An importer that supplies large toy chains needs a new lead item for children of six and over: a water-activated, remote-controlled walking toy robot. Children should fill it with water, see it come to life, steer it, make it look round and have it fire darts. Without water it stays idle. Its arms swing as it walks, and a child can also pose them by hand without breaking anything.

It is played with on hard indoor floors, gets splashed when filled, and is tugged, twisted and leaned on. The family has only a micro-USB lead (5 V, 500 mA). The importer's 2.4 GHz handset is given.

The chains reopen prices every year, so cost must be able to fall without new tooling. The maker is a plastics moulder with hand assembly lines. Its moulds open in two, with side slides at most, and its line workers use one size of screw.

| Need | Target or limit |
|---|---|
| Volume | 100,000 a year |
| Price ex works | at most 20 USD |
| Height | about 38 cm; at most 460 mm with anything raised |
| Width | at most 270 mm |
| Mass, dry | at most 1.1 kg |
| Speed | at least 0.15 m/s |
| Standing, full or empty | on an 8° slope, facing up or down |
| Head | turns 80° each way under remote control |
| Water | at least 70 ml |
| Play per charge | 30 minutes, mixed |
| Darts | three, fired singly, at most 0.08 J each; EN 71-1 |
| Pull on an arm | 70 N |

**Design reasoning**

**What the robot has to bear**

1. At the mass limit and full of water it weighs about 1.2 kg, or 11.8 N. Four cases size it: all of that on one foot, the 8° slope, a 70 N pull on an arm, and a child forcing a joint that a motor holds.

**Water that switches, a battery that drives**

2. Two walking motors at 6 V and 0.3 A take 3.6 W, and the electronics about 1.2 W. A metal-and-water cell would have to give 4.8 W, and its plates are used up. So the water only closes a sensing circuit between two stainless pins, 9 mm apart, in the floor of each canister. A 7.4 V, 0.5 Ah battery holds 3.7 Wh: 46 minutes with both walking motors running, or 26 with all four motors running without a pause. It charges through the USB socket with 8.4 V × 0.2 A = 1.7 W of the lead's 2.5 W.

**Walking without lifting a foot**

3. Motorised hips would have to balance the robot on one leg: 11.8 N × 44 mm = 0.52 N m. That means strong servos in several joints, which the price rules out. Instead both feet stay on the floor and roll, each with its own motor. Driven faster in turn they walk, equally fast they glide, opposed they turn.

4. The thighs swing freely by ±12° on one 5 mm steel shaft. A levelling bar inside each 65 mm thigh makes a parallelogram, so the foot stays flat. A rocker in the waist, with pins in slots of two push rods, makes the thighs swing oppositely. The feet pass each other by 2 × 65 × sin 12° = 27 mm. If a child leans on one thigh with 100 N, 12 mm outside the pelvis, the shaft sees 100 × 12 / 12.3 = 98 MPa, which C45 steel bears (yield 340 MPa).

5. A 10-tooth pinion drives a 25-tooth crown gear, then come three 10:27 stages: 49:1. A small 130-size motor at an assumed 1 mN m gives about 0.03 N m at the axle after losses. On wheels of 12 mm radius, two feet push with 5 N. Starting at 1 m/s² takes 1.2 N, and rolling friction about as much.

6. The axles stand 83.5 mm apart. With the centre of gravity estimated at 190 mm, 8° shifts its load line by 27 mm. It may therefore lie from 19 mm ahead of the hips to 10 mm behind them. A skid under each heel lands after about 5° of lean.

**Arms that follow the legs, and give way**

7. Arm motors would add two drives for a swing that the legs already make. Each push rod joins a 12 mm crank on the thigh to one on the shoulder. A sprung coupling with 26 teeth lets a child click the arm round by 13.8° at a time. An arm of an estimated 45 g, 65 mm out, needs 0.03 N m; the coupling should slip at about 0.06. Elbows and wrists are held by squeezed O-rings.

8. A rib in the front shell keeps each arm in. Two 1.3 mm webs tie it to the shoulder's wall, to carry the 70 N pull.

**A head that can be forced**

9. A worm and two gear stages, 401:1, turn the neck by ±90°. Speeding up the head takes about 0.1 kg × (0.04 m)² × 21 rad/s² = 3 mN m, and the drive gives some 0.08 N m. A worm can't be driven backwards, so a child's twist would load its teeth. The last gear therefore grips the neck through a slit hub and a spring ring, meant to slip at about 0.09 N m. Nodding is done by hand.

**Where three darts fit**

10. On top of the head, a launcher raised by 45° would reach about 485 mm. Outside a forearm, it would bring the width to about 278 mm. Over the right shoulder it reaches 420 mm and stays inside the width of the hands.

11. Three solenoids would cost more than one motor. Here a fourth motor of the same kind turns a cam through 387:1, and the cam lifts three latches in turn. A switch stops it between shots. Friction on a loaded latch is about 2 × 0.3 × 5.6 N = 3.4 N; at 3.9 mm that is 13 mN m, against some 0.1 N m. The spring falls from 5.6 to 1.4 N over 10 mm, which makes 0.035 J. Its plunger is captive, so it can't fly out itself.

**Water outside, wiring inside**

12. A tank in the chest would leak onto the boards. Two canisters therefore stand behind the back, in a carrier with drain holes. Each holds about 36 ml below its cap and 8 in it. O-rings seal caps and electrodes; the leads hang in a drip loop and enter through grommets. An eave sheds drips past the charging socket.

13. Two motor leads run down each leg with slack at hip and knee. The eye cable passes through the neck, and the launcher's four leads hang in a bow that allows for its tilt.

**Few kinds of piece, and few kinds of tool**

14. At 100,000 a year, moulded shells pay for their tools. Chest and pelvis are one moulding on each side of a seam, so there is no waist joint to screw. To serve the price, one compound gear is used 11 times, one motor four times and one 2.3 × 8 screw 77 times.

**Making**

- Shells, trim, gear cases: ABS, injection moulded, mostly 1.4 to 2.2 mm thick, drafted from the seam. Side holes need slides, so they are kept to a few pieces.
- Gears, rods, cranks, latches: acetal, moulded, because they run on steel or on each other.
- Visor, windows, light guide: polycarbonate. Darts: polypropylene. Tyres and filler plugs: TPE.
- Shafts and axles: drawn wire, cut, pointed and knurled, then nickel plated. Electrodes: stainless wire, left bare.
- Springs: coiled wire. Four circuit boards: FR4, with reflowed parts.
- Bought: motors, worm, battery, speaker, switches, O-rings, gear pins, screws.

**Assembly and service**

1. Press pinions and worm on the motors; close the foot and head drives.
2. Close thighs and feet, then join them in the shins.
3. Build arms, head and launcher as separate groups.
4. Screw the carrier to the back shell from inside. Lay in speaker, battery and charge board, press in the levelling bars' upper pin, then add rods, arms and legs. Push the hip shaft through and clip it.
5. Add launcher, head and main board, and plug the leads.
6. Close the front shell with six screws. Long chest leads let it lie beside the back for repair.
7. Fit the canisters. Their caps pull off for rinsing.

**Check against the brief**

- Volume: moulded pieces and bought standard parts suit it; mould cavities and line times are still to be worked out.
- Price: not costed; quotes must show whether 20 USD holds, and how far cheaper bought parts can lower it without new tooling. Free hips, leg-driven arms and shared gears, motors and screws serve it.
- Height: met, 382 mm with the head level, and 420 of at most 460 mm with the launcher raised.
- Width: met, about 240 mm over the hands, and 250 with the wrists turned, of 270.
- Mass: 0.85 kg estimated; to be weighed.
- Speed: gliding, π × 24 mm × 163 rpm = 0.2 m/s if the motor holds 8,000 rpm; to be tested. Walking with one foot rolling at a time, the body would move at half that, 0.1 m/s. The other foot therefore rolls on at 0.12 m/s instead of stopping: (0.2 + 0.12) / 2 = 0.16 m/s if the motor holds the same speed, which leaves little to spare and is to be tested too, though each step then takes 2.5 times as long. If it falls short, the slower foot must roll faster.
- Slope: to be tested, full and empty, once the centre of gravity is worked out. Only gear friction holds the wheels against 11.8 × sin 8° = 1.6 N; if it yields, they need a brake.
- Head: met as drawn, ±90° at any nod against 80°. Lowered by 7°, the chin would land on the launcher's bracket past about 35° to the right, and the clutch would slip. Level, it passes 1.3 mm above the bracket, and each degree of bow takes 0.8 mm of that. The neck therefore stops the nod half a degree below level, with 0.9 mm left, from which play and moulding scatter must still be taken; the head looks up, but doesn't bow.
- Water: met, about 88 ml against 70.
- Play time: met by calculation in mixed play (30 minutes allow 7.4 W: both walking motors, and head and launcher for some 70% of the time), not with all motors running throughout; to be tested.
- Darts: energy met by calculation, 0.035 J of 0.08. A 53 mm dart would fit into the small-parts cylinder, which is 57 mm deep, 32 mm wide and so √(57² + 32²) = 65 mm from corner to corner; a tip rounded by only 1 mm would be too sharp. The dart is therefore 67 mm long, and its tip is rounded by 2.4 mm. The rest of EN 71-1 is to be tested.
- Arm pull: to be tested.
- Splashes: to be tested, as the body's seam has no seal.
- Other weak spots: the bracket's outer ear is only 2.8 mm thick at the pivot, so a fall on that side may break it; it must be thicker. A levelling bar may buckle if the full robot tips back on one heel: with the thigh swung back it bears 11.8 × 50 / 9.2 = 64 N, and its 4 × 3 mm buckle at about 57 N, so it needs a thicker section. Slip torques depend on moulding scatter, and must be measured on first mouldings. Nothing stops a child from clicking the right arm more than six teeth forward, where it meets the darts; whether coupling and launcher then give way before a dart bends is to be tested; if not, the shoulder needs a stop.

design.py (build123d, millimetres) builds the pieces and their assembly, and ends with product, the parts list, where each made piece names the folder of its shop programs. Part 1 of 5:

FILE: design.py
"""Water-activated remote-controlled toy robot, 38 cm: walks on two motorised feet, turns its head and fires three darts.

Each link is drawn in the robot's own axes (x to its left, y to its back, z up); BODY turns the whole robot to face -x.
A moulded shell is its skin, less the room inside, with its fittings (bosses, ribs), less its openings and side cores.
"""

import math
from bisect import bisect
from functools import cache
from itertools import accumulate
from typing import NamedTuple

from build123d import *


# Moulding and fastening
WALL = 1.8
CASE_WALL = 1.4  # gear cases
DRAFT, BORE_DRAFT = 0.7, 0.55
LAND = 2.9  # the straight part of a seat, which grips and has no draft
PRESS, PIN_PRESS = 0.04, 0.03  # interference of what is also trapped, keyed or knurled; the same on 2 mm steel pins
PEG_FIT, CRUSH, CRUSH_RIB_R = 0.02, 0.2, 0.35  # interference of a peg, and of the crush ribs that hold it
SQUEEZE = 0.2  # of every O-ring's cord
SCREW_D, SCREW_LENGTH = 2.3, 8.0  # one size of tapping screw throughout
PILOT_D, CLEAR_D, COUNTERBORE_D = 1.8, 2.5, 5.0
BOSS_D, TUBE_D = 4.6, 7.4
SPIGOT = 1.0  # a boss enters the tube of the other half and locates it
SCREW_SEAT = SPIGOT + 1.6  # from the joint face to the underside of a screw's head
PEG_D, PEG_LENGTH, ROD_BEVEL = 3.6, 3.6, 0.3
LEAD_IN = 0.9  # on the shafts that are fitted blind
PLUG_WAY = (6.2, 4.9)  # passes a 2-way JST PH housing, 5.8 x 4.5
LARGE_CAP_D, SMALL_CAP_D, CAP_NECK, CAP_RIM = 11.0, 8.0, 3.0, 0.2

STRIDE = 11.0  # left thigh forward, right thigh back
HEAD_TURN, HEAD_NOD = 49.0, 18.0
ARM_CLICKS = {1: 1, -1: 5}  # teeth by which each arm is posed forward of its crank
ELBOW_BEND = {1: 0, -1: 4}
LAUNCHER_DIP = 4.0
NOD_RANGE, LAUNCHER_RANGE = (-0.5, 26.5), (-13, 45)  # lower, the chin would land on the launcher's bracket
ELBOW_RANGE = (-3, 56)  # until the link meets the floor of the notch in the forearm's front

# Gears
MODULE, PRESSURE_ANGLE, SHIFT, BACKLASH = 0.5, 20.0, 0.3, 0.06
PINION_TEETH, WHEEL_TEETH, CROWN_TEETH, HEAD_TEETH = 10, 27, 25, 55
STAGE = MODULE * (PINION_TEETH + WHEEL_TEETH) / 2
WHEEL_FACE, GEAR_LENGTH, GEAR_STEP = 2.2, 5.1, 2.6
PIN_D, PIN_BORE, PIN_LENGTH = 2.0, 2.1, 16.0
PIN_PLAY = 1.0  # beyond a gear pin's end; ISO 2338 lets it be 0.5 longer
WORM_PITCH_D, WORM_LENGTH, WORM_AT = 5.0, 8.0, 2.5
MOTOR_D, MOTOR_FLATS, MOTOR_LENGTH = 20.0, 15.0, 25.0  # 130-size motor
MOTOR_NOSE_D, MOTOR_TAIL_D, MOTOR_SHAFT = 6.15, 10.0, 9.5
PINION_FACE = 3.5
PINION_AT = MOTOR_SHAFT - PINION_FACE
CASE_ROOM = MOTOR_FLATS / 2 + 0.1
CASE_DEPTH = CASE_ROOM + CASE_WALL

# Legs
LEG_X, HIP_Z, THIGH_LENGTH, HIP_SWING = 44.0, 191.0, 65.0, 12.0
KNEE_Z = HIP_Z - THIGH_LENGTH * math.cos(math.radians(STRIDE))
HIP_SHAFT_D, HIP_SHAFT_LENGTH, HIP_NUT_X, HIP_NUT_D = 5.0, 110.0, 8.0, 10.0
LEVEL_OFFSET, LEVEL_PIN_D, LEVEL_PIN_LENGTH = (12.0, -12.0), 4.0, 96.0  # the levelling bar's pins, from hip and knee
CRANK_RADIUS, DRIVE_PEG_D, DRIVE_ROOT_D = 12.0, 4.4, 6.0
PEG_TRAVEL = CRANK_RADIUS * math.sin(math.radians(HIP_SWING)) + DRIVE_ROOT_D / 2
HIP_WIRE_Z = -7.0
# z, half depth, width outside and inside the seam
THIGH = [(-56, 18.5, 14.5, 18), (-53, 19.8, 16, 20), (-45, 21, 16.5, 22), (-35, 22.5, 16.8, 24.5), (-27, 23.3, 16.8, 25.5),
         (-23, 23.6, 16.6, 22), (-19.5, 23.9, 16.3, 14),
         (-16, 24, 16, 11.2), (-4, 24, 14.4, 11.2), (3, 21.5, 12.6, 11.2), (8, 16.5, 10.2, 10.8), (11, 10.5, 7.6, 9.8), (12.3, 5.5, 5, 7.5)]
THIGH_SCREWS = [(0, -14), (0, -23.5)]  # under the insert
KNEE_PEGS, TANG_HOLE_D = [(-6, 19), (1, 26)], 3.1  # from the knee
INSERT_OUTLINE = [(-8.5, 8.5, 5), (8.5, 8.5, 5), (12.5, -8, 30), (11, -29, 9), (-11, -29, 9), (-12.5, -8, 30)]
INSERT_PEGS, INSERT_PEG_X = [(-7.5, -19), (7.5, -19)], 15.6
KNEE_R, KNEE_HALF, EAR_X = 12.5, 12.5, 20.0
# z, front, back, half width
SHIN = [(23, -16, 44, 25), (35, -18, 43.5, 27), (47, -20, 39.5, 27.3), (57, -22.5, 35, 26.5), (66, -25.5, 33.2, 25.7),
        (82, -29, 33.5, 24.5), (98, -32, 33, 23.2),
        (108, -32.5, 31, 21.5), (115, -31.3, 27.5, 18.8), (120.5, -29.3, 23, 14.5), (124, -26.5, 17, 8)]
SHIN_RIDGE = [(42, -24.5, 0, 13), (57, -26.3, 0, 12.5), (66, -28.8, 0, 12), (82, -31.8, -4, 11), (93, -32.6, -10, 9), (101, -31, -18, 5)]
FOOT = [(3, -64, 51.3, 28.5), (5.5, -69.5, 53, 31), (11, -73, 53.5, 32), (20, -71.5, 52.2, 31.5), (29, -66.5, 47.5, 29.5),
        (36, -59, 41, 25), (41, -50.5, 31, 18.5), (44.5, -40, 17, 10)]
FOOT_WALL, SOLE_LINE = 2.2, 11.0
TONGUE_AT, TONGUE_R, TONGUE_HALF = (-25, 42), 14.5, 10.0
ANKLE_AT, ANKLE_R, ANKLE_X, ANKLE_DISC_D, KNEE_DISC_D = (14.5, 47.5), 19.5, 31.5, 24.6, 22.0
SHIN_CAP_AT, SHIN_CAP_X = (-9.5, 87), 24.4
SHIN_SCREWS = [(-16, 97), (-25, 49), (26, 74)]
ANKLE_PEGS = [(3, 50), (25, 50)]  # through the foot's tang
TOE_SCREW = (-19.5, -62.5)  # its hole opens on the sole's inner edge
SOLE_SCREWS = [TOE_SCREW, (0, -61), (20, 10), (-20, 10)]
SKID_Z, SEAM_DEPTH = 1.0, 0.45
INSTEP_OUTLINE = [(-18, 13.5, 6), (11, 14), (17, 29), (17, 50), (-42, 50), (-29, 33, 25)]
INSTEP_PEG, INSTEP_PEG_X, INLAY = (-3, 21), 30.4, 1.0

# Foot drive
WHEEL_R, WHEEL_WIDTH, TYRE_BORE, TYRE_STRETCH = 12.0, 8.0, 18.6, 0.15
REAR_AXLE_Y, FRONT_AXLE_Y, WHEEL_X = 37.5, -46.0, 11.0
REAR_AXLE_LENGTH, FRONT_AXLE_LENGTH = 38.0, 46.0
FOOT_MOTOR_Z, FOOT_WIRE_Y = 17.0, -10.0
FOOT_PINS = [(REAR_AXLE_Y - math.sqrt(STAGE**2 - (FOOT_MOTOR_Z - WHEEL_R) ** 2) - STAGE * k, FOOT_MOTOR_Z) for k in (2, 1, 0)]
FOOT_MOTOR_Y = FOOT_PINS[0][0] - MOTOR_SHAFT - 4.5
CROWN_BACK, CROWN_LENGTH, FOOT_GEAR_X = -4.6, 5.7, -1.5
FOOT_CASE = [(FOOT_MOTOR_Y - MOTOR_LENGTH - 1.5, 5.3, 2), (28, 5.3), (31, 2.9, 2), (REAR_AXLE_Y + 9.2, 2.9, 6), (REAR_AXLE_Y + 9.2, 18, 6),
             (31, 33, 5), (2, 35, 5), (-5, 28.7), (FOOT_MOTOR_Y - MOTOR_LENGTH - 1.5, 28.7, 2)]
FOOT_CASE_SCREWS = [(6.5, 29.7), (27, 28.7)]

# Body: chest and pelvis are one moulding on each side of the seam, with a step at the waist
BODY_WALL, PELVIS_HALF, BODY_TOP = 2.2, 32.0, 305.5
# z, half width, depth in front of and behind the seam
CHEST = [(199, 29.5, 28.5, 23.5), (208, 30.8, 29.5, 24.5), (213, 34, 31.3, 25.5), (220, 38, 34, 27), (235, 42.5, 39.5, 28.7),
         (248, 46, 42.8, 29.7), (263, 49.5, 44.5, 30),
         (278, 51.5, 44.3, 30), (288, 51.8, 42, 29.3), (295, 49.8, 38.5, 28), (300, 44, 35.5, 27), (303.5, 35, 33, 26), (BODY_TOP, 26.5, 31, 25)]
PELVIS = [(166.5, 11, 10, 8), (168, 16, 15, 12), (171, 21.5, 19.5, 16), (175, 27.5, 23, 19.5), (178.5, 31.2, 25.3, 21.5),
          (183, PELVIS_HALF, 27.3, 23.5), (192, PELVIS_HALF, 30, 25.5),
          (200, PELVIS_HALF, 31.5, 26.5), (203, 31.6, 31.2, 26.2), (204.6, 29.8, 29.6, 24.6)]
BELT_PANEL = [(0, 197), (9.6, 197, 3), (13.5, 169), (0, 169)]
PELVIS_DISC_AT, PELVIS_DISC_Y, PELVIS_DISC_TILT = (21.7, 191.4), -28.8, 15.0
SIDE_CAP = Pos(46.3, 0, 245) * Rot(0, 105, 0)
SHOULDER_X, SHOULDER_Z = 58.0, 279.0
BODY_SCREWS = [(side * x, z) for x, z in ((36.5, 294.5), (31, 224), (10, 198.5)) for side in (1, -1)]
ROD_X, ROD_THICKNESS, ROD_EYE_R, BAR_EYE_R = 24.0, 3.0, 4.3, 3.5
ROCKER_Z, ROCKER_THROW, ROCKER_RIB_X = 207.0, 5.0, 16.5
ARM_SLIDE = 4.6  # an arm is laid in this far out, and pushed home into its rod's eye
ARM_WEB, ARM_WEB_DROP = 1.3, 6.2  # two webs brace the rib that keeps an arm in: their thickness, and the lower one below the axle
# Outlines (y, z) of the dark frame and of the chest plate, seen from the side
FRAME_EDGE = [(-23, 296.3), (-21, 293), (-21.3, 270), (-23, 236), (-23.5, 220.5), (-29, 220.4), (-26.5, 213.6), (-19.5, 213.5), (-18.5, 205)]
PLATE_EDGE = [(-36.5, 294.3), (-30.5, 292.8, 8), (-26.4, 287, 12), (-25.6, 270, 40), (-26.6, 236, 40), (-26, 220, 10),
              (-21.8, 214, 3), (-26, 210, 8), (-31, 208)]
RECESS, PLATE_THICKNESS = 1.1, 1.6
KEYHOLE = [(0, 223), (5.6, 223, 5), (11.5, 241.5, 14), (25.6, 250.5, 22), (25.6, 272.5, 26), (11.5, 283.6, 30), (0, 283.6)]
GLOW_WIDTH = 2.8
SENSOR_Z, SENSOR_PITCH, SENSOR_FACE = 262.3, 11.4, -48.6
LARGE_WINDOW_D, SMALL_WINDOW_D = 10.2, 8.0
SENSORS = [(0, LARGE_WINDOW_D), (-SENSOR_PITCH, SMALL_WINDOW_D), (SENSOR_PITCH, SMALL_WINDOW_D)]
BUTTON = [(0, 251), (2.6, 251, 1), (4.6, 248, 1), (1.1, 237, 1), (0, 237)]
BUTTON_WELL = [(0, 253.6), (3.2, 253.6, 1.5), (5.6, 248.6, 1.5), (1, 233.6, 0.6), (0, 233.6)]
BUTTON_Z, BUTTON_TRAVEL = 245.0, 0.3
BUTTON_FLANGE, BUTTON_PLAY = -41.9, 0.6  # the play takes up the 0.5 by which switch, posts and stem may be longer
MICROPHONE_AT, ROSETTE_AT = (33.2, 277.2), (27.8, 234.2)
PLATE_POSTS = [(side * x, z, y) for x, z, y in ((35, 263, -28.5), (19, 221.5, -22.5)) for side in (1, -1)]  # x, z, y of the end
PANEL_POSTS = [(15.6, 252.5), (-15.6, 252.5)]

# Electrics
BOARD_THICKNESS, BOARD_CORNER, BOARD_HOLE_D = 1.2, 2.0, 2.7
MAIN_PLUGS = {"right foot": (-23.4, -18), "right canister": (-16.4, -18.4), "battery": (-8.2, -18), "charge": (1.6, -18.4),
              "left canister": (16.4, -18.4), "left foot": (23.4, -18),
              "launcher": (-21.4, 18), "head motor": (-11.2, 18), "eyes": (-1.6, 18.4), "centre switch": (7, 18.4), "speaker": (16, 18.4),
              "microphone": (24, 18.4), "chest": (32.6, 3)}
CHEST_PLUG, EYE_PLUG, CHARGE_PLUG = (0, -3), (0, -8.4), (-3.5, -7.4)
POWER_PLUG_PITCH = 2.0  # JST PH
CHEST_BOARD_Y, CHEST_BOARD_Z, CHEST_BOARD_SIZE = -33.0, 256.0, (42.0, 34.0)
MAIN_BOARD_Y, MAIN_BOARD_Z, MAIN_BOARD_SIZE = -7.0, 249.0, (72.0, 43.0)  # it stands in the back shell, with its sockets facing the open front
MAIN_BOARD_HOLES = [(side * 31.5, z) for z in (-16.5, 17) for side in (1, -1)]
CHARGE_BOARD_Z, CHARGE_BOARD_Y, CHARGE_BOARD_SIZE = 213.0, 12.1, (22.0, 21.0)
SOCKET_Z, SOCKET_FACE = CHARGE_BOARD_Z + BOARD_THICKNESS + 1.5, 23.8
EYE_BOARD_Y, EYE_BOARD_SIZE, EYE_BOARD_HOLES = -46.0, (54.0, 26.0), [(-24, 0), (24, 0)]
BATTERY_SIZE, BATTERY_Y, BATTERY_Z = (28.0, 13.0, 44.0), 15.0, 245.0
STRAP_Y, STRAP_SCREWS = BATTERY_Y - BATTERY_SIZE[1] / 2 - 0.05, [(side * 17.6, BATTERY_Z) for side in (1, -1)]
GROMMET_AT, GROMMET_Y, GROMMET_D, GROMMET_PANEL = (20.0, 225.0), 27.4, 6.0, 2.0
SPEAKER_D, SPEAKER_Y, SPEAKER_Z = 28.0, 23.0, 284.0
BATTERY_LEAD_D, LEAD_D, CORE_D, SIGNAL_D = 1.2, 1.0, 0.8, 0.6  # over the insulation
EYE_CABLE_Z, LAUNCHER_LEAD_Y, TENON_LEAD_Z = 0.9, 8.1, 301.0

# Backpack
CANISTER_X, CANISTER_Y, CANISTER_R = 20.5, 51.5, 17.0
CANISTER_Z, CANISTER_HEIGHT, CANISTER_WALL = 239.0, 61.0, 1.5
CARRIER_Z, CARRIER_TOP, CARRIER_FACE = 233.0, 270.0, 30.8
CARRIER_SCREWS = [(0, 240), (0, 262)]
ELECTRODE_D, ELECTRODE_LENGTH, ELECTRODE_X = 2.0, 24.0, 4.5
ELECTRODE_TAIL, ELECTRODE_BOSS, CANISTER_SCREW_Y = 5.0, 7.0, 8.0
TERMINAL_D, TERMINAL_LENGTH, TERMINAL_TOP, DRAIN_AT = 3.0, 9.0, -0.5, (8.0, 9.0)
ELECTRODE_RING, CAP_RING = (ELECTRODE_D, 1.5), (27.8, 2.0)  # O-rings: shaft and cord
FILLER_D, CAP_HEIGHT = 9.0, 12.6
CAP_GROOVE = (-4.0, -6.7)  # of the cap's O-ring, below its skirt

# Arms
SHOULDER_TILT, ELBOW_TILT = 27.0, 12.0
# Rows of the shoulder, along its tilted axis: place, from, to, half depth
SHOULDER = [(-26, -3.5, 22.8, 15), (-24.5, -5.6, 24.7, 17), (-20, -7, 25.4, 18.4), (-12.5, -5.6, 25.3, 18.8), (-3, -1.4, 23.7, 18.2),
            (5, 2.7, 21.2, 16), (11, 5.7, 18.2, 12.3), (15, 7.8, 15.6, 8.2), (17.3, 9.4, 13.6, 4)]
SHOULDER_CAP = Pos(24.8, 0, -5) * Rot(0, 77, 0)
SHOULDER_SCREWS = [(-1.9, -19.5), (13, 9.5)]
ELBOW_AT, LINK_X, ELBOW_PIN_D, ELBOW_RIB_X = (7.3, -47.5), 10.0, 4.4, 6.6
ELBOW_RING, WIDE_RING = (ELBOW_PIN_D, 1.5), (10.0, 1.5)  # O-rings (shaft, cord) that give elbow, wrist and nod their friction
ELBOW_RING_X = ELBOW_RIB_X + 2.45
AXLE_D, COUPLING_D, COUPLING_TEETH, COUPLING_DEPTH = 11.0, 15.0, 26, 0.5
COUPLING_X, COUPLING_SPRING, COUPLING_SPRING_LENGTH = 5.0, (8.0, 0.9), 8.0  # outer and wire diameter
CRANK_X = 26.0
FOREARM = [(-34, -16.6, 19.3, 19.8), (-20, -18, 19, 20.5), (-9, -18, 17.6, 19.8), (-3, -17.3, 16.2, 18.4), (0, -15.6, 15.4, 15.6),
           (4, -14.8, 14.6, 14.8), (11, -14, 13.2, 14), (13, -13, 12.2, 13)]
CUFF = [(-50.5, -15.5, 17.5, 18), (-49, -17.3, 19.3, 20), (-46, -18.5, 20.4, 21.3), (-38, -18.5, 20.6, 21.5), (-32.3, -18, 20.4, 21.2)]
FOREARM_PANEL = [(-12.5, -33), (12, -33), (10.5, -5.5, 8), (-11.5, -5.5, 6)]
FOREARM_CAPS = [Pos(16.3, 0, -1.5) * Rot(0, 77, 0), Pos(21.4, 0, -41.5) * Rot(0, 90, 0)]
CUFF_CAP_AT, CUFF_CAP_Y = (4, -41), -22.2
FOREARM_SCREWS = [(-8, -14), (-9, -41), (10, -26)]
WRIST_Z, WRIST_D, FINGER_PITCH = -50.5, WIDE_RING[0], 8.0
# Outlines (x, z) of the hand, from the wrist
HAND_SEAM = [(0, 7), (0, -2.5), (2.5, -7), (8.5, -14.5), (9, -26.5, 4), (2, -31, 8), (-5.6, -35), (-5.8, -41)]
GAUNTLET = [(-8, -0.8, 1), (0, -0.4), (13.5, -0.9, 1.5), (18.8, -13.6, 2), (8.5, -14.6), (2, -14.2, 1), (-1.5, -8.5, 6), (-7, -4.6, 2)]
MID_HAND = [(1.5, -10), (16.5, -10), (17.6, -20, 10), (15.5, -29, 4), (11, -30.6), (4.5, -27), (2.6, -20, 8)]
FINGER = [(9, -22.6, 3), (14.6, -27, 4), (10.5, -33, 4), (2, -36.4, 10), (-7.3, -39.8, 3.6), (-10.8, -32.2, 3.6), (-2, -28.2, 8)]
KNUCKLE_AT = (9, -27.5)
HAND_SCREW, PALM_SEAT, THUMB_AT, THUMB_SEAT, THUMB_SCREW_X = (0, -16.5), 6.0, (-8.8, -4.2), -3.5, -0.2

# Head, from the nod axis
NOD_Z, HEAD_SEAM, HEAD_WALL, CHEEK_R = 336.0, -38.0, 1.8, 4.2
FACE_SWEEP = 120.0  # the face is swept about an upright axis this far behind the neck
FACE = [(-28, -18.1), (-53.5, -16.8, 4.6), (-57, 14, 170), (-50, 44.6, 11), (-28, 47.15)]
HEAD_FRONT = [(0, -25), (32, -25), (35.8, 0, 200), (37.6, 24, 200), (36, 50), (0, 50)]
HOOD = [(HEAD_SEAM, -17.5), (-30, -14.5, 10), (-22, 2, 22), (-12, 16, 16), (13.5, 21, 5.5), (16.5, 34, 7), (-10, 43, 90), (HEAD_SEAM, 46.3)]
VISOR_WINDOW = [(0, -4.3), (27.3, -4.3, 6), (30.2, 22, 40), (30.4, 52), (0, 52)]
EYE_X, EYE_Z, EYE_PITCH, EYE_DOT_D = 11.8, 17.0, (4.1, 4.8), 3.1
HEAD_SCREWS = [(side * x, z) for x, z in ((26.5, -10), (32, 9)) for side in (1, -1)]
NECK_R, BARREL_R, BARREL_HALF, JOURNAL_R, SPIGOT_R = 15.8, 17.0, 18.0, 12.0, 5.0
COLLAR_TOP, NECK_SCREWS = 310.0, [(0, 323.5), (0, 347)]
NOD_PIN_D, NOD_PIN_X = WIDE_RING[0], 10.0
HINGE_BAR = [(0, -5.9), (8.5, -5.9, 1), (8.6, 0), (8.5, 2.7, 1), (0, 2.7)]  # half its section at the nod axis
HINGE_MOUTH, HINGE_END, HINGE_SCREWS = -21.5, -31.0, [(side * 6.0, -3.1) for side in (1, -1)]  # its socket in the hood

# Head drive
HEAD_DRIVE_Z = 284.0
HEAD_PINS = [(second := (-14.7, -math.sqrt((MODULE * (HEAD_TEETH + PINION_TEETH) / 2) ** 2 - 14.7**2))),
             (second[0] + 1.1, second[1] - math.sqrt(STAGE**2 - 1.1**2))][::-1]
WORM_Y, HEAD_MOTOR_X = HEAD_PINS[0][1] - MODULE * (WHEEL_TEETH / 2 - SHIFT) - WORM_PITCH_D / 2, -6.0
HEAD_CASE = [(-24, WORM_Y - 6, 3), (-9, WORM_Y - 11.6, 4), (HEAD_MOTOR_X + MOTOR_LENGTH + 1.5, WORM_Y - 11.6, 2),
             (HEAD_MOTOR_X + MOTOR_LENGTH + 1.5, 8, 5), (10, 16.2, 8), (-11, 16.2, 10), (-24, -1, 6)]
HEAD_CASE_SCREWS = [(15.7, -9.9), (-20.2, WORM_Y - 2.2)]
CLUTCH_Z, SWITCH_Y, HEAD_GATE_R = 294.0, 15.5, 7.4

# Launcher, from its pivot; the darts point to -y
LAUNCHER_AT = (-83.0, -4.0, 340.0)
# y, bottom, top, half width
POD = [(-62, -14, 16, 14.8), (-57, -17.3, 19, 16.6), (-48, -19.8, 22, 18.5), (-36, -20.3, 24, 19), (-22, -19.5, 24.5, 18.6),
       (-16, -18, 25.4, 16.2), (-11, -16.8, 26.5, 14.6), (2, -15.8, 25.3, 14.4),
       (11, -15, 22, 14), (16, -12.5, 17.5, 12.5), (18.5, -7, 11, 9)]
POD_WALL = 1.6
POD_WINDOW = [(-66, 9.5), (-55, 7.5), (-49, 1.8, 1), (-45, 1.8, 1), (-39, 6.3, 2), (-12, 5.6, 1), (-12, -3.4, 1), (-28, -4.6, 10),
              (-45, -5.4, 6), (-66, -14.5)]
POD_SCREWS = [(-51, 16.6), (-51, -15.5), (7, 16.5)]
POD_CAP_AT, POD_CAP_X = (-19, 13), 16.9
CAM_PIN_LENGTH, LAUNCHER_PIN_LENGTH = 30.0, 20.0
PIVOT_D, PIVOT_FACE, BRACKET_EAR = 6.0, 14.6, 2.8
PIVOT_RING, PIVOT_KEY_D, PIVOT_FLAT = (PIVOT_D, 1.5), 8.0, 3.1
PIVOT_SEAT = PIVOT_FACE + 0.15 + BRACKET_EAR
# The bracket's foot follows the slope of the shoulder
BRACKET = [(-100.1, 340), (-100.1, 324, 6), (-85.5, 307.5, 5), (-50, 307.5, 4), (-46.4, 300.4), (-43.8, 300.4), (-40, 302.2), (-35, 303.75),
           (-27, 305.65), (-28, 311.5, 2), (-33, 313.5, 6), (-50, 314.5, 1), (-52.5, 317.5, 1), (-61.5, 318, 1), (-65.9, 323, 3), (-65.9, 340)]
BRACKET_HALF, YOKE_FLOOR, YOKE_FILLET, BRACKET_WEBS = 9.5, 320.0, 10.0, (-87, -78, -68, -58, -50, -42)
TILT_STOP, TILT_STOP_HALF = [(-6, -0.5), (-3.2, 2.05), (1, -0.5)], 4.5  # ridge (y from the pivot, z from the yoke's floor)
LEAD_SLOT_HALF, BRACKET_FRONT = 2.2, -9.8  # the leads' slot in the yoke's floor, and the inner face of the bracket's front wall
TENON_AT, TENON_HALF, TENON_DEPTH, TENON_FLOOR, TENON_PLAY = BODY_SCREWS[1], 6.5, (-12.0, 4.0), 288.9, 0.1
DART_CIRCLE, DART_ANGLES, DART_BORE, BARREL_D = 7.2, (0, 120, 240), 5.6, 10.4
LAUNCHER_MOTOR_Y, LAUNCHER_GEAR_Y = -14.4, -21.8
BREECH_Y, LATCH_Y, BARREL_Y, BARREL_END, BLOCK_R = -37.6, -41.0, -43.8, -70.0, 14.6
DART_SPRING_Y, BLOCK_Y, LIP_Y = BARREL_Y - 1.2, BARREL_Y - 2.4, -66.0  # faces of latch plate, flange and the barrels' lips
DOWEL_CIRCLE, DOWEL_ANGLES, DOWEL_D = 12.0, (35, 155, 275), (3.0, 2.4)  # in latch plate and breech
LATCH_R, LATCH_NOSE_R, LATCH_END, LATCH_SPRING_END = 2.6, 1.8, 10.2, 13.5
LATCH_OFFSET, LATCH_TRAVEL = 0.8, 1.3  # a latch lets go after its offset, with 0.5 to spare
CAM_BASE_R, CAM_NOSE_R, CAM_REACH = 2.2, 1.0, LATCH_R + LATCH_TRAVEL
INDEX_ANGLE, INDEX_SWITCH, INDEX_TRAVEL, BREECH_POCKET = 300, (5.0, 11.0, 2.3), (-0.7, 0.4), 2.4  # the switch: from, to, half width
LATCH_SPRING, DART_SPRING = (2.6, 0.25), (6.5, 0.5)  # outer and wire diameter
PLUNGER_D, PLUNGER_LENGTH, PLUNGER_STROKE = 6.8, 3.0, 10.0
DART_SHOULDER = LIP_Y + PLUNGER_STROKE
DART_SPRING_LENGTH = DART_SPRING_Y - DART_SHOULDER - PLUNGER_LENGTH
DART_TIP, MUZZLE_Y = -106.0, -60.0  # a dart is longer than the small-parts cylinder's diagonal

CUT, KEEP = Mode.SUBTRACT, Mode.INTERSECT
SIDES = (1, -1)


# ---------------------------------------------------------------- Features
# A feature lies along "x", "y" or "z"; its outline is given in the other two axes, in their order, and h runs along it.

def spot(axis, a, b, h):
    return Vector(*{"x": (h, a, b), "y": (a, h, b), "z": (a, b, h)}[axis])


def rect(a0, a1, b0, b1, r=0):
    return [(a0, b0, r), (a1, b0, r), (a1, b1, r), (a0, b1, r)]


def both(half):
    """A symmetric outline from its right half."""
    return half + [(-p[0], *p[1:]) for p in reversed(half) if p[0]]


def polar(radius, degrees, centre=(0, 0)):
    return centre[0] + radius * math.cos(math.radians(degrees)), centre[1] + radius * math.sin(math.radians(degrees))


def inset(points, by):
    """The outline drawn in all round, with its corner radii."""
    flat = [Vector(*p[:2]) for p in points]
    hand = math.copysign(1, sum(p.cross(q).Z for p, q in zip(flat, flat[1:] + flat[:1])))
    out = []
    for k, p in enumerate(flat):
        u, v = (p - flat[k - 1]).normalized(), (flat[(k + 1) % len(flat)] - p).normalized()
        q = p + Vector(-u.Y - v.Y, u.X + v.X) * (hand * by / (1 + u.dot(v)))
        r = points[k][2] if len(points[k]) > 2 else 0
        out.append((q.X, q.Y, max(r - by * math.copysign(1, hand * u.cross(v).Z), 0.2) if r else 0))
    return out


def sketch(corners, radii):
    """A flat face through corners, each rounded by its radius as far as its two sides allow."""
    ends, edges = [], []
    for k, (p, r) in enumerate(zip(corners, radii)):
        a, b = corners[k - 1] - p, corners[(k + 1) % len(corners)] - p
        if not r:
            ends.append((p, p))
            continue
        half = math.radians(a.get_angle(b)) / 2
        run = min(r / math.tan(half), a.length * (0.48 if radii[k - 1] else 0.9), b.length * (0.48 if radii[(k + 1) % len(radii)] else 0.9))
        crest = p + (a.normalized() + b.normalized()).normalized() * (run * (1 - math.sin(half)) / math.cos(half))
        ends.append((p + a.normalized() * run, crest, p + b.normalized() * run))
    for here, following in zip(ends, ends[1:] + ends[:1]):
        if len(here) == 3:
            edges.append(Edge.make_three_point_arc(*here))
        edges.append(Edge.make_line(here[-1], following[0]))
    return Face(Wire(edges))


def outline(axis, points, h):
    return sketch([spot(axis, *p[:2], h) for p in points], [p[2] if len(p) > 2 else 0 for p in points])


def feature(solid, mode, place, within):
    solid = solid.moved(place) if place else solid
    solids = solid.intersect(within).solids() if within else solid.solids()
    if mode != Mode.PRIVATE:
        add(solids, mode=mode)
    return solids[0]


def pad(axis, points, h0, h1, draft=0.0, mode=Mode.ADD, place=None, within=None):
    """An outline extruded from h0 to h1; it narrows by the draft on its way."""
    first = outline(axis, points, h0)
    if draft:
        last = outline(axis, inset(points, abs(h1 - h0) * math.tan(math.radians(draft))), h1)
        return feature(Solid.make_loft([first.outer_wire(), last.outer_wire()], ruled=True), mode, place, within)
    return feature(Solid.extrude(first, spot(axis, 0, 0, h1 - h0)), mode, place, within)


def turn(axis, at, profile, mode=Mode.ADD, place=None, within=None, side=1):
    """A profile of (radius, h) revolved about the axis through at."""
    radial = spot(axis, *polar(1, 37), 0)
    face = sketch([spot(axis, *at, side * p[1]) + radial * p[0] for p in profile], [p[2] if len(p) > 2 else 0 for p in profile])
    return feature(Solid.revolve(face, 360, Axis(spot(axis, *at, 0), spot(axis, 0, 0, 1))), mode, place, within)


def post(axis, at, d, h0, h1, draft=0.0, **how):
    """A round post or hole, d across at h0; it widens by the draft toward h1."""
    return turn(axis, at, [(0, h0), (d / 2, h0), (d / 2 + abs(h1 - h0) * math.tan(math.radians(draft)), h1), (0, h1)], **how)


def half_space(axis, side, level=0.0):
    return pad(axis, rect(-500, 500, -500, 500), level, level + side * 500, mode=Mode.PRIVATE)


# ---------------------------------------------------------------- Sculpted bodies

def smooth(rows, count):
    """Rows at even steps, on curves that pass through the given ones and never overshoot them."""
    steps = [math.hypot(b[0] - a[0], max(abs(v - u) for u, v in zip(a[1:], b[1:]))) for a, b in zip(rows, rows[1:])]
    rates = [[(v - u) / h for u, v in zip(a, b)] for a, b, h in zip(rows, rows[1:], steps)]
    slopes = [rates[0], *([2 * p * q / (p + q) if p * q > 0 else 0 for p, q in zip(a, b)] for a, b in zip(rates, rates[1:])), rates[-1]]
    run, out = [0, *accumulate(steps)], []
    for i in range(count):
        k = min(bisect(run, s := i * run[-1] / (count - 1)) - 1, len(steps) - 1)
        t, h = (s - run[k]) / steps[k], steps[k]
        out.append([(1 + 2 * t) * (1 - t) ** 2 * a + t * (1 - t) ** 2 * h * p + t * t * (3 - 2 * t) * b + t * t * (t - 1) * h * q
                    for a, b, p, q in zip(rows[k], rows[k + 1], slopes[k], slopes[k + 1])])
    return out


def arch(lo, hi, crown, fullness, lean):
    """Thirteen even points (across, height) of half a superellipse whose feet lean in by the draft."""
    fine = []
    for k in range(241):
        c, rise = math.cos(k * math.pi / 240), math.sin(k * math.pi / 240) * (0 < k < 240)
        rise, c = rise ** (2 / fullness[c > 0]), math.copysign(abs(c) ** (2 / fullness[c > 0]), c)
        fine.append(((lo + hi) / 2 + ((hi - lo) / 2 - lean * rise) * c, crown * rise))
    run = [0, *accumulate(map(math.dist, fine, fine[1:]))]
    places = [(bisect(run, s := run[-1] * k / 12) - 1, s) for k in range(1, 12)]
    return [fine[0], *([u + (v - u) * (s - run[i]) / (run[i + 1] - run[i]) for u, v in zip(fine[i], fine[i + 1])] for i, s in places),
            fine[-1]], run[-1] / 12


def half_body(rows, axis, side, fullness, wall=0.0, column=3, along="z", count=20, open_start=False, layer=False):
    """The half of a lofted body that is drawn from its mould along axis, toward side. A row is (place along, from, to, crowns ...).
    With a wall it is the room inside, which reaches past the parting; a negative wall gives a layer outside."""
    out, way = spot(axis, 0, 0, side), spot(along, 0, 0, 1)
    across = spot(({"x", "y", "z"} - {axis, along}).pop(), 0, 0, 1)
    dense, first, last = smooth(rows, 600), rows[0][0], rows[-1][0]
    start, end = first + (-1 if open_start else wall), last - wall
    foot = -0.5 * (wall > 0)

    def offset(t, k, inward):
        t = max(t, first)
        near = [(r[k] * inward + math.copysign(math.sqrt(wall**2 - (r[0] - t) ** 2), wall)) for r in dense if abs(r[0] - t) <= abs(wall)]
        return inward * (max(near) if wall > 0 else min(near))

    laid = smooth(rows, count)
    if abs(wall) > 0.3 and not layer:
        places = [min(max(start + (r[0] - first) * (end - start) / (last - first), first + wall * 0.9), last - wall * 0.9) if wall < 0 else
                  start + (r[0] - first) * (end - start) / (last - first) for r in laid]
        laid = [(t, offset(t, 1, 1), offset(t, 2, -1), offset(t, column, -1)) for t in places]
    else:
        slope = lambda i, k: (laid[min(i + 1, count - 1)][k] - laid[max(i - 1, 0)][k]) / (laid[min(i + 1, count - 1)][0] - laid[max(i - 1, 0)][0])
        laid = [(r[0], *(r[k] + inward * wall * math.hypot(1, slope(i, k)) for k, inward in ((1, 1), (2, -1), (column, -1))))
                for i, r in enumerate(laid)]
    wires = []
    for t, lo, hi, crown in laid:
        up = out + way * (math.tan(math.radians(1.2)) * (first + last - 2 * t) / (last - first))
        lean = min(0.03 * crown, 0.2 * (hi - lo))
        points, step = arch(lo, hi, crown - foot, fullness, lean)
        points = [way * t + across * a + up * (h + foot) for a, h in points]
        ways = [(up * (k * crown) - across * lean).normalized() * step for k in (1, -1)]
        wires.append(Wire([Edge.make_spline(points, ways, parameters=list(range(13)), scale=False), Edge.make_line(points[-1], points[0])]))
    return Solid.make_loft(wires)


def centred(rows):
    """Rows (place, half size, crowns ...) as (place, from, to, crowns ...)."""
    return [(t, -half, half, *crowns) for t, half, *crowns in rows]


# ---------------------------------------------------------------- Shells and their fastenings

class Shell(NamedTuple):
    axis: str  # the outside leaves its mould along this axis, toward side
    side: int
    skin: Part
    room: Part
    fittings: Part = None
    openings: Part = None
    side_cores: Part = None
    parting: float = 0.0
    lining: Part = None  # for a thin cover: its fittings stand free, up to this surface inside its wall


def hollowed(shell):
    with BuildPart() as hollow:
        add(shell.room)
        if shell.fittings and not shell.lining:
            add(shell.fittings, mode=CUT)
    with BuildPart() as part:
        add(shell.skin)
        add(hollow.part, mode=CUT)
        if shell.lining:
            add(shell.fittings.intersect(shell.lining).solids())
        elif shell.fittings and (spigots := shell.fittings.intersect(half_space(shell.axis, -shell.side, shell.parting))):
            add(spigots.solids())
        for cutter in filter(None, (shell.openings, shell.side_cores)):
            add(cutter, mode=CUT)
    return part.part


def mirrored(piece):
    with BuildPart() as part:
        mirror(piece, about=Plane.YZ)
    return part.part


def pilot(axis, at, mouth, end):
    """The hole for a tapping screw."""
    post(axis, at, PILOT_D + 0.1, mouth, end, -BORE_DRAFT, mode=CUT)


def screw_posts(axis, side, places, heads, reach=50, level=0.0):
    """Screw bosses, or on the side of the heads the tubes that take them."""
    for at in places:
        if side == heads:
            post(axis, at, TUBE_D, level, level + side * reach, DRAFT)
            post(axis, at, BOSS_D + 0.2, level, level + side * SPIGOT, mode=CUT)
        else:
            post(axis, at, BOSS_D, level - side * SPIGOT, level + side * reach, BORE_DRAFT)
            pilot(axis, at, level - side * SPIGOT, level + side * 15)


def spigot_seats(axis, side, places, level=0.0):
    for at in places:
        post(axis, at, BOSS_D + 0.2, level - side, level + side * SPIGOT)


def screw_holes(axis, side, places, reach=50, level=0.0):
    for at in places:
        post(axis, at, CLEAR_D, level + side * SPIGOT, level + side * (SCREW_SEAT + 1))
        post(axis, at, COUNTERBORE_D, level + side * SCREW_SEAT, level + side * reach, DRAFT)


def plug_way(axis, at, h0, h1):
    """A hole through which a motor's lead is drawn with its plug on."""
    (a, b), (w, h) = at, PLUG_WAY
    pad(axis, rect(a - w / 2, a + w / 2, b - h / 2, b + h / 2, 0.5), h0, h1, -DRAFT)


def eye(at, d, thickness, bevel=0.6):
    """The hole in a link, with a funnel on each face that finds its pin."""
    r, h = d / 2, thickness / 2
    turn("x", at, [(0, -h), (r + bevel, -h), (r, bevel - h), (r, h - bevel), (r + bevel, h), (0, h)], mode=CUT)


def rib(axis, points, h0, h1):
    """A rib from its free edge at h0 down to the wall."""
    pad(axis, points, h0, h1, -BORE_DRAFT)


def cap_boss(place, d, within):
    turn("z", (0, 0), [(0, 0.1), (d / 2 + 1, -0.05), (d / 2 + 1.8, -4), (0, -4)], place=place, within=within)


def cap_seat(place):
    turn("z", (0, 0), [(0, 1), (2.3, 1), (2.3, 0.2 - CAP_NECK), (4, 0.2 - CAP_NECK), (4, -5.5), (0, -5.5)], place=place)


def peg_hole(axis, at, side, face, d=PEG_D, **how):
    """It grips over its land, below face."""
    r = d / 2
    turn(axis, at, [(0, face + 3), (r + 0.3, face + 3), (r + 0.25, face), (r, face - 0.25), (r, face - LAND), (r - 0.05, face - PEG_LENGTH - 2),
                    (0, face - PEG_LENGTH - 2)], side=side, **how)


def crush_ribs(axis, at, circle, tip, root, side=1):
    """Six round ribs on a circle of this radius, with a lead-in at the tip."""
    r, lead = CRUSH_RIB_R, tip + math.copysign(0.7, root - tip)
    for angle in range(15, 360, 60):
        turn(axis, polar(circle, angle, at), [(0, tip), (r - 0.2, tip), (r, lead), (r, root), (0, root)], side=side)


def peg(axis, at, side, face, root=1.0):
    """It just fills its hole; the ribs hold it however the mouldings scatter."""
    r = (PEG_D + PEG_FIT) / 2
    turn(axis, at, [(0, face - PEG_LENGTH), (r - 0.35, face - PEG_LENGTH), (r, face - LAND), (r, face), (r + 0.02 * root, face + root),
                    (0, face + root)], side=side)
    crush_ribs(axis, at, (PEG_D + CRUSH) / 2 - CRUSH_RIB_R, face - LAND, face + root, side)


def gland(ring):
    """The bore that squeezes an O-ring, given as (inside diameter, cord), on its shaft."""
    return ring[0] + 2 * ring[1] * (1 - SQUEEZE)


def o_ring(ring):
    with BuildPart() as part:
        Torus((ring[0] + gland(ring)) / 4, ring[1] / 2)
    return part.part


def motor_seats(place):
    """Round seats for the nose and the tail of a 130-size motor whose shaft points along z."""
    post("z", (0, 0), MOTOR_NOSE_D + 0.05, -1, 2.5, mode=CUT, place=place)
    post("z", (0, 0), MOTOR_TAIL_D + 0.1, 1 - MOTOR_LENGTH, -MOTOR_LENGTH - 3, mode=CUT, place=place)


def teeth(count, shift):
    """Involute teeth about z, the first on +x."""
    angle, pitch_r = math.radians(PRESSURE_ANGLE), MODULE * count / 2
    root, tip = pitch_r - MODULE * (1.3 - shift), pitch_r + MODULE * (0.92 + shift)
    base = pitch_r * math.cos(angle)

    def flank(r, k, hand):
        roll = math.acos(min(base / r, 1))
        half = (math.pi / 2 + 2 * shift * math.tan(angle)) / count - BACKLASH / 2 / pitch_r + math.tan(angle) - angle - math.tan(roll) + roll
        return Vector(*polar(r, 360 * k / count + hand * math.degrees(half)))

    low, edges = max(base, root + 0.08), []
    radii = (low, (low + tip) / 2, tip)
    for k in range(count):
        edges += [Edge.make_line(flank(root, k, -1), flank(low, k, -1)), Edge.make_three_point_arc(*(flank(r, k, -1) for r in radii)),
                  Edge.make_line(flank(tip, k, -1), flank(tip, k, 1)), Edge.make_three_point_arc(*(flank(r, k, 1) for r in radii[::-1])),
                  Edge.make_line(flank(low, k, 1), flank(root, k, 1)), Edge.make_line(flank(root, k, 1), flank(root, k + 1, -1))]
    return Face(Wire(edges))


def gear(count, shift, z0, z1):
    extrude(teeth(count, shift).moved(Pos(0, 0, z0)), amount=z1 - z0, dir=(0, 0, 1))


# ---------------------------------------------------------------- Legs (the left one; +x is its outer side)

@cache
def thigh_body(side, wall=0.0):
    return half_body(centred(THIGH), "x", side, (3.2, 3.2) if side > 0 else (3.8, 3.8), wall, 3 if side > 0 else 4, count=26)


def tang_pegs(side, places, reach):
    """Posts that clamp a tang between two shells; the outer one's pin passes through it into the inner one."""
    for at in places:
        post("x", at, 5.6, side * 1.07, side * reach, DRAFT)
        if side > 0:
            post("x", at, TANG_HOLE_D - 0.16, -3.5, 2, BORE_DRAFT)
        else:
            post("x", at, TANG_HOLE_D + 0.02, -1, -24, -BORE_DRAFT, mode=CUT)

@cache
def thigh_shell(side):
    pegs = [(y, z - THIGH_LENGTH) for y, z in KNEE_PEGS]
    thrust, step = PELVIS_HALF + 0.3 - LEG_X, ROD_X - LEG_X + ROD_THICKNESS / 2 + 0.3
    slant = Pos(0, *LEVEL_OFFSET) * Rot(-45, 0, 0)  # the level pin travels along this z
    with BuildPart() as skin:
        add(thigh_body(side))
        if side < 0:
            post("x", (0, 0), 8.4, thrust, -9, 5)
            turn("x", (-CRANK_RADIUS, 0),
                 [(0, -9), (DRIVE_ROOT_D / 2 + 0.03, -9), (DRIVE_ROOT_D / 2 - 0.06, step), (DRIVE_PEG_D / 2, step),
                  (DRIVE_PEG_D / 2 - 0.04, ROD_X - LEG_X - 2), (1.6, ROD_X - LEG_X - 2.6), (0, ROD_X - LEG_X - 2.6)])
    with BuildPart() as room:
        add(thigh_body(side, WALL))
        pad("x", rect(-10, 17, -60, -50), -side, side * 1.8)  # way for the knee block's tang and the levelling bar
        if side < 0:
            pad("x", rect(5, 10.5, -60, -50), 1, -6.5, DRAFT)  # the motor's leads
    with BuildPart() as fittings:
        screw_posts("x", side, THIGH_SCREWS, heads=1, reach=26)
        post("x", (0, 0), HIP_NUT_D + 3.6 if side > 0 else 8.4, side * 4, side * 20, DRAFT)
        if side > 0:  # keeps the level pin from walking out
            pad("x", rect(-0.8, 0.8, -7, 5.5), LEVEL_PIN_LENGTH / 2 - LEG_X + 0.4, 20, -BORE_DRAFT, place=slant)
        else:  # backs the drive peg
            rib("x", rect(-CRANK_RADIUS - 0.7, -CRANK_RADIUS + 0.7, -12, 12), -4, -20)
        tang_pegs(side, pegs, 26)
        for at in INSERT_PEGS * (side > 0):
            post("x", at, 6, 11.5, 20, DRAFT)
    with BuildPart() as openings:
        post("x", (0, -THIGH_LENGTH), 2 * KNEE_R + 0.3, 0, side * 30, DRAFT)  # the knee block leans on this saddle
        post("x", (0, -THIGH_LENGTH), 2 * KNEE_R + 1.7, side * KNEE_HALF, side * 30, DRAFT)
        post("x", (0, 0), HIP_SHAFT_D + 0.25, side * 3.9, side * 16, BORE_DRAFT)
        if side > 0:
            post("x", (0, 0), HIP_NUT_D + 0.6, HIP_NUT_X - 0.2, 20, DRAFT)
            screw_holes("x", side, THIGH_SCREWS, 26)
            for at in INSERT_PEGS:
                peg_hole("x", at, side, INSERT_PEG_X)
        else:
            plug_way("x", (0, HIP_WIRE_Z - 0.3), -7, -16)
            pad("x", rect(-2.7, 2.7, -6.5, 6.5, 2.6), -7, -20, -DRAFT, place=slant * Pos(0, -0.15, 0))
    return Shell("x", side, skin.part, room.part, fittings.part, openings.part)


@cache
def make_left_outer_thigh():
    return hollowed(thigh_shell(1))


@cache
def make_left_inner_thigh():
    return hollowed(thigh_shell(-1))


def make_right_outer_thigh():
    return mirrored(make_left_outer_thigh())


def make_right_inner_thigh():
    return mirrored(make_left_inner_thigh())


@cache
def insert_shell():
    with BuildPart() as skin:
        add(thigh_body(1, -1.7))
        pad("x", INSERT_OUTLINE, 0, 30, DRAFT, mode=KEEP)
        pad("x", rect(-3.6, 3.6, -22, -2, 3.4), 13, 19.4, 12, place=Pos(17, 0, -15) * Rot(0, -4, 0) * Pos(-17, 0, 15))
    with BuildPart() as fittings:
        for at in INSERT_PEGS:
            peg("x", at, 1, INSERT_PEG_X, 5)
    with BuildPart() as openings:
        post("x", (0, 4), 4.4, 9, 20, 3)
    return Shell("x", 1, skin.part, thigh_body(1, -0.1), fittings.part, openings.part, lining=thigh_body(1, -0.9))


def make_thigh_insert():
    return hollowed(insert_shell())


def knee_front():
    """The room of the slide that forms the groove down the knee."""
    return pad("x", rect(-40, -7.6, -10.5, 10.5), -0.9, 0.9, mode=Mode.PRIVATE)


def make_knee_block():
    with BuildPart() as part:
        for side in SIDES:
            turn("x", (0, 0), [(0, 0), (KNEE_R, 0), (KNEE_R - 0.13, 8.6), (KNEE_R - 0.5, 9.1), (KNEE_R - 0.55, KNEE_HALF, 0.4),
                               (KNEE_R - 1.8, KNEE_HALF), (KNEE_R - 2, 1), (5.4, 1), (5.2, KNEE_HALF), (0, KNEE_HALF)], side=side)
            pad("x", [(6, 20), (6, -5), (-1, -20), (20, -20), (20, 20)], 0, side * 20, -DRAFT, mode=CUT)  # levelling bar and leads pass behind it
        turn("x", (0, 0), [(KNEE_R - 0.6, 0), (KNEE_R + 0.1, -0.8), (KNEE_R + 0.1, 0.8)], mode=CUT, within=knee_front())
        pad("x", [(-7, 9.6), (5, 9.6), (5, 30, 3.5), (-2, 30, 3), (-10, 21, 3)], -1, 1)
        for side in SIDES:
            post("x", (0, 0), TUBE_D + 0.25, 0, side * 20, DRAFT, mode=CUT)
        for at in KNEE_PEGS:
            post("x", at, TANG_HOLE_D, -2, 2, mode=CUT)
    return part.part


def make_levelling_bar():
    with BuildPart() as part:
        with BuildSketch(Plane.YZ):
            with Locations((0, -THIGH_LENGTH / 2)):
                Rectangle(4, THIGH_LENGTH)
            with Locations((0, 0), (0, -THIGH_LENGTH)):
                Circle(BAR_EYE_R)
        extrude(amount=ROD_THICKNESS / 2, both=True)
        for z in (0, -THIGH_LENGTH):
            eye((0, z), LEVEL_PIN_D + 0.2, ROD_THICKNESS)
    return part.part


@cache
def foot_body(side, wall=0.0):
    return half_body(FOOT, "x", side, (3.2, 6.5), wall, count=16)


@cache
def shin_body(side, wall=0.0):
    return half_body(SHIN, "x", side, (2.65, 3.1), wall, count=18, open_start=wall > 0)


def tongue_and_ankle(side, wall):
    tongue, ankle = TONGUE_R - wall, ANKLE_R - wall
    turn("x", TONGUE_AT, [(0, -abs(wall)), (tongue, -abs(wall)), (tongue - 0.8, TONGUE_HALF - wall, 2 - wall * 0.8), (0, TONGUE_HALF - wall)],
         side=side)
    turn("x", ANKLE_AT, [(0, 8), (ankle + 0.8, 8), (ankle, ANKLE_X - wall, 3.5 - wall), (0, ANKLE_X - wall)], side=side)


@cache
def shin_shell(side):
    knee, bar_pin = (0, KNEE_Z), (LEVEL_OFFSET[0], KNEE_Z + LEVEL_OFFSET[1])
    ear = KNEE_HALF + 0.4
    with BuildPart() as skin:
        add(shin_body(side))
        pad("x", [(-26, KNEE_Z), (-14, KNEE_Z - 12, 4), (-9, KNEE_Z - 9.5), (8, KNEE_Z - 9.5), (12, KNEE_Z - 6.5), (40, KNEE_Z - 6.5), (40, KNEE_Z)],
            -side, side * 30, -DRAFT, mode=CUT)
        add(half_body(SHIN_RIDGE, "x", side, (3.5, 2), count=8))
        tongue_and_ankle(side, 0)
        turn("x", knee, [(0, ear), (KNEE_R + 0.2, ear), (KNEE_R, EAR_X, 1.2), (0, EAR_X)], side=side)
        post("x", SHIN_CAP_AT, LARGE_CAP_D + 1.6, side * SHIN_CAP_X, side * 18, 10)
        post("x", knee, TUBE_D + 1, 0, side * (ear + 1))
        if side < 0:
            turn("x", ANKLE_AT, [(0, ANKLE_X - 1), (ANKLE_DISC_D / 2, ANKLE_X - 1), (ANKLE_DISC_D / 2 - 0.2, ANKLE_X + 1.4, 0.8), (0, ANKLE_X + 1.4)],
                 side=side)
        groove = [(0.15, 0.05), (0.4, -0.6), (0.9, -0.6), (1.3, 0.05)]  # round the ankle's disc
        turn("x", ANKLE_AT, [(ANKLE_DISC_D / 2 + r, ANKLE_X + h) for r, h in groove], side=side, mode=CUT)
    with BuildPart() as room:
        add(foot_body(side, -0.1))
        add(shin_body(side, WALL))
        tongue_and_ankle(side, WALL)
        turn("x", knee, [(0, -1), (KNEE_R + 1.3, -1), (KNEE_R + 0.6, ear), (KNEE_R - 1.6, ear), (KNEE_R - 1.8, EAR_X - WALL), (0, EAR_X - WALL)],
             side=side)
    with BuildPart() as fittings:
        screw_posts("x", side, SHIN_SCREWS, heads=-1, reach=34)
        post("x", knee, TUBE_D, 0, side * EAR_X, DRAFT)  # the knee turns on these bosses
        post("x", knee, 10, side * (ear - 0.2), side * EAR_X, DRAFT)
        screw_posts("x", side, [knee], heads=-1, reach=10)
        post("x", bar_pin, LEVEL_PIN_D + (1.4 if side > 0 else 2.4), side * 1.7, side * 20, DRAFT)
        if side > 0:
            post("x", bar_pin, LEVEL_PIN_D - 0.09, -4.5, 2, BORE_DRAFT)
            post("x", ANKLE_AT, 6.4, ANKLE_X - 4.5, ANKLE_X, DRAFT)
        else:
            post("x", bar_pin, LEVEL_PIN_D + 0.12, -1, -18, -BORE_DRAFT, mode=CUT)
        tang_pegs(side, ANKLE_PEGS, 34)
    with BuildPart() as openings:
        peg_hole("x", SHIN_CAP_AT, side, SHIN_CAP_X)
        if side > 0:
            peg_hole("x", ANKLE_AT, side, ANKLE_X)
            peg_hole("x", knee, side, EAR_X)
        else:
            screw_holes("x", side, [*SHIN_SCREWS, knee], 40)
    return Shell("x", side, skin.part, room.part, fittings.part, openings.part)


@cache
def make_left_outer_shin():
    return hollowed(shin_shell(1))


@cache
def make_left_inner_shin():
    return hollowed(shin_shell(-1))


def make_right_outer_shin():
    return mirrored(make_left_outer_shin())


def make_right_inner_shin():
    return mirrored(make_left_inner_shin())


def whole_foot(wall):
    with BuildPart() as foot:
        for side in SIDES:
            add(foot_body(side, wall).intersect(half_space("x", side)).solids())
    return foot.part


def centre_seam(wall):
    for column, out in ((1, -1), (2, 1)):
        points = [Vector(0, row[column] - out * wall, row[0]) for row in smooth(FOOT, 16)]
        path = Edge.make_spline([points[0] * 1.5 - points[1] * 0.5, *points, points[-1] * 1.3 - points[-2] * 0.3])
        across = Vector(1, 0, 0)
        normal = (path % 0).cross(across) * out
        notch = sketch([path @ 0 - normal * SEAM_DEPTH, *(path @ 0 + (normal + across * (2 * k)) * SEAM_DEPTH for k in SIDES)], (0, 0, 0))
        add(Solid.sweep(notch, path), mode=CUT)


def foot_pins(hand):
    """The holes across the foot: for an instep's peg, and from the left through the tang."""
    r = PEG_D / 2
    profile = [(0, 60), (r + 0.9, 60), (r + 0.25, INSTEP_PEG_X), (r, INSTEP_PEG_X - 0.25), (r, INSTEP_PEG_X - LAND), (0, INSTEP_PEG_X - LAND)]
    return [turn("x", INSTEP_PEG, profile, Mode.PRIVATE, side=hand),
            *(post("x", at, TANG_HOLE_D, -1.3, 60, BORE_DRAFT, mode=Mode.PRIVATE) for at in ANKLE_PEGS * (hand > 0))]


@cache
def foot_shell(side):
    """The upper (side 1) and the sole (side -1) hold the gear case and the front axle between them."""
    cheek, case_front, case_back = WHEEL_X + WHEEL_WIDTH + 0.4, FOOT_CASE[0][0], FOOT_CASE[3][0]
    reach, other_toe = SOLE_LINE + side * 36, (-TOE_SCREW[0], TOE_SCREW[1])  # one upper takes a left or a right sole
    with BuildPart() as skin:
        add(whole_foot(0 if side > 0 else 0.3))
        centre_seam(0 if side > 0 else 0.3)
        add(half_space("z", side, SOLE_LINE), mode=KEEP)
        if side < 0:
            pad("z", rect(-2, 2, -57, -50, 1), 4, SKID_Z, 5)
            pad("z", rect(-8, 8, 48, 50.4, 0.8), 4, SKID_Z, 5)  # the heel lands on this skid at 5 degrees, well short of tipping
        else:
            for hand in SIDES:
                with BuildPart(mode=CUT):
                    pad("x", INSTEP_OUTLINE, hand * 2, hand * 40, -BORE_DRAFT)
                    add(foot_body(hand, INLAY), mode=CUT)
            pad("z", rect(-1.15, 1.15, ANKLE_PEGS[0][0] - 5, ANKLE_PEGS[1][0] + 5), 38, ANKLE_PEGS[0][1] + 4.5, BORE_DRAFT)  # tang
    with BuildPart() as room:
        add(whole_foot(FOOT_WALL))
        spigot_seats("z", side, [*SOLE_SCREWS, other_toe] * (side < 0), SOLE_LINE)
    with BuildPart() as fittings:
        if side > 0:
            screw_posts("z", side, [other_toe], heads=-1, reach=36, level=SOLE_LINE)
            mirror(about=Plane.YZ)
        screw_posts("z", side, SOLE_SCREWS[side > 0:], heads=-1, reach=36, level=SOLE_LINE)
        for hand in SIDES:
            rib("z", rect(hand * cheek, hand * (cheek + 1.6), FRONT_AXLE_Y - 4, FRONT_AXLE_Y + 4), SOLE_LINE + min(side, 0) * 0.1, reach)
            if side > 0:
                rib("z", rect(hand * 5.5, hand * 6.9, -19, -11), FOOT_CASE[-1][1] + 0.1, reach)
            else:
                rib("z", rect(hand * (CASE_DEPTH + 0.2), hand * (CASE_DEPTH + 1.5), -21, 21), SOLE_LINE - 0.1, 0)
        if side > 0:
            rib("z", rect(-8, 8, 24, 25.4), 33.6, reach)
            pad("x", rect(FRONT_AXLE_Y - 1.12, FRONT_AXLE_Y + 1.12, 8, WHEEL_R + 1.12, 1.1), -25, 25, mode=CUT)
        else:
            for y0, y1 in ((case_front - 1.5, case_front - 0.2), (case_back + 0.4, case_back + 1.7)):
                rib("z", rect(-6, 6, y0, y1), SOLE_LINE - 0.1, 0)
    with BuildPart() as openings:
        if side > 0:
            plug_way("z", (0, FOOT_WIRE_Y), 40, 46)
        else:
            screw_holes("z", side, SOLE_SCREWS, 10, SOLE_LINE)
            pad("z", rect(-CASE_DEPTH - 0.2, CASE_DEPTH + 0.2, 27.5, case_back - 0.5, 1), 6, 0, -3)
            for hand in SIDES:
                for y in (REAR_AXLE_Y, FRONT_AXLE_Y):
                    pad("z", rect(hand * (WHEEL_X - 0.3), hand * (WHEEL_X + WHEEL_WIDTH + 0.3), y - 10.9, y + 10.9, 0.3), 6.2, 0, -3)
    with BuildPart() as side_cores:
        for hand in SIDES:
            add(foot_pins(hand))
    return Shell("z", side, skin.part, room.part, fittings.part, openings.part, side_cores.part if side > 0 else None, SOLE_LINE)


def make_foot_upper():
    return hollowed(foot_shell(1))


@cache
def make_left_sole():
    return hollowed(foot_shell(-1))


def make_right_sole():
    return mirrored(make_left_sole())


@cache
def instep_shell():
    with BuildPart() as skin:
        add(foot_body(1, -0.2))
        pad("x", inset(INSTEP_OUTLINE, 0.03), 3, 40, mode=KEEP)
    with BuildPart() as room:
        add(foot_body(1, INLAY - 0.1))
        add(shin_body(1, -0.25))
        add(half_body(SHIN_RIDGE, "x", 1, (3.5, 2), -0.25, count=8))
        tongue_and_ankle(1, -0.2)
    with BuildPart() as fittings:
        peg("x", INSTEP_PEG, 1, INSTEP_PEG_X, 4)
    return Shell("x", 1, skin.part, room.part, fittings.part, lining=foot_body(1, 0.35))


@cache
def make_left_instep():
    return hollowed(instep_shell())


def make_right_instep():
    return mirrored(make_left_instep())


def trim_disc(d):
    with BuildPart() as part:
        turn("z", (0, 0), [(0, 0), (d / 2, 0), (d / 2 - 0.1, 1.4, 0.6), (d * 0.33, 1.5), (d * 0.31, 1.1), (d * 0.25, 1.1), (d * 0.23, 1.6), (0, 1.6)])
        peg("z", (0, 0), 1, 0)
    return part.part


def make_knee_disc():
    return trim_disc(KNEE_DISC_D)


def make_ankle_disc():
    return trim_disc(ANKLE_DISC_D)


def cap_head(d, slotted):
    turn("z", (0, 0), [(0, 0.1), (d / 2, CAP_RIM), (d / 2 - 0.1, 1.45, 0.6), (d / 5, 1.76), (0.8, 1.8), (0, 1.8)])
    if slotted:
        pad("y", [(-0.5, 1.1), (0.5, 1.1), (0.7, 2), (-0.7, 2)], -d, d, mode=CUT)


def peg_cap(d, slotted):
    with BuildPart() as part:
        cap_head(d, slotted)
        peg("z", (0, 0), 1, 0)
    return part.part


def seam_cap(d):
    """Its flange is trapped between two shells."""
    with BuildPart() as part:
        cap_head(d, True)
        turn("z", (0, 0), [(0, 0.5), (2.2, 0.5), (2.2, 0.1 - CAP_NECK), (3.7, 0.05 - CAP_NECK), (3.7, -1.1 - CAP_NECK),
                           (0.8, -1.2 - CAP_NECK), (0, -1.2 - CAP_NECK)])
    return part.part
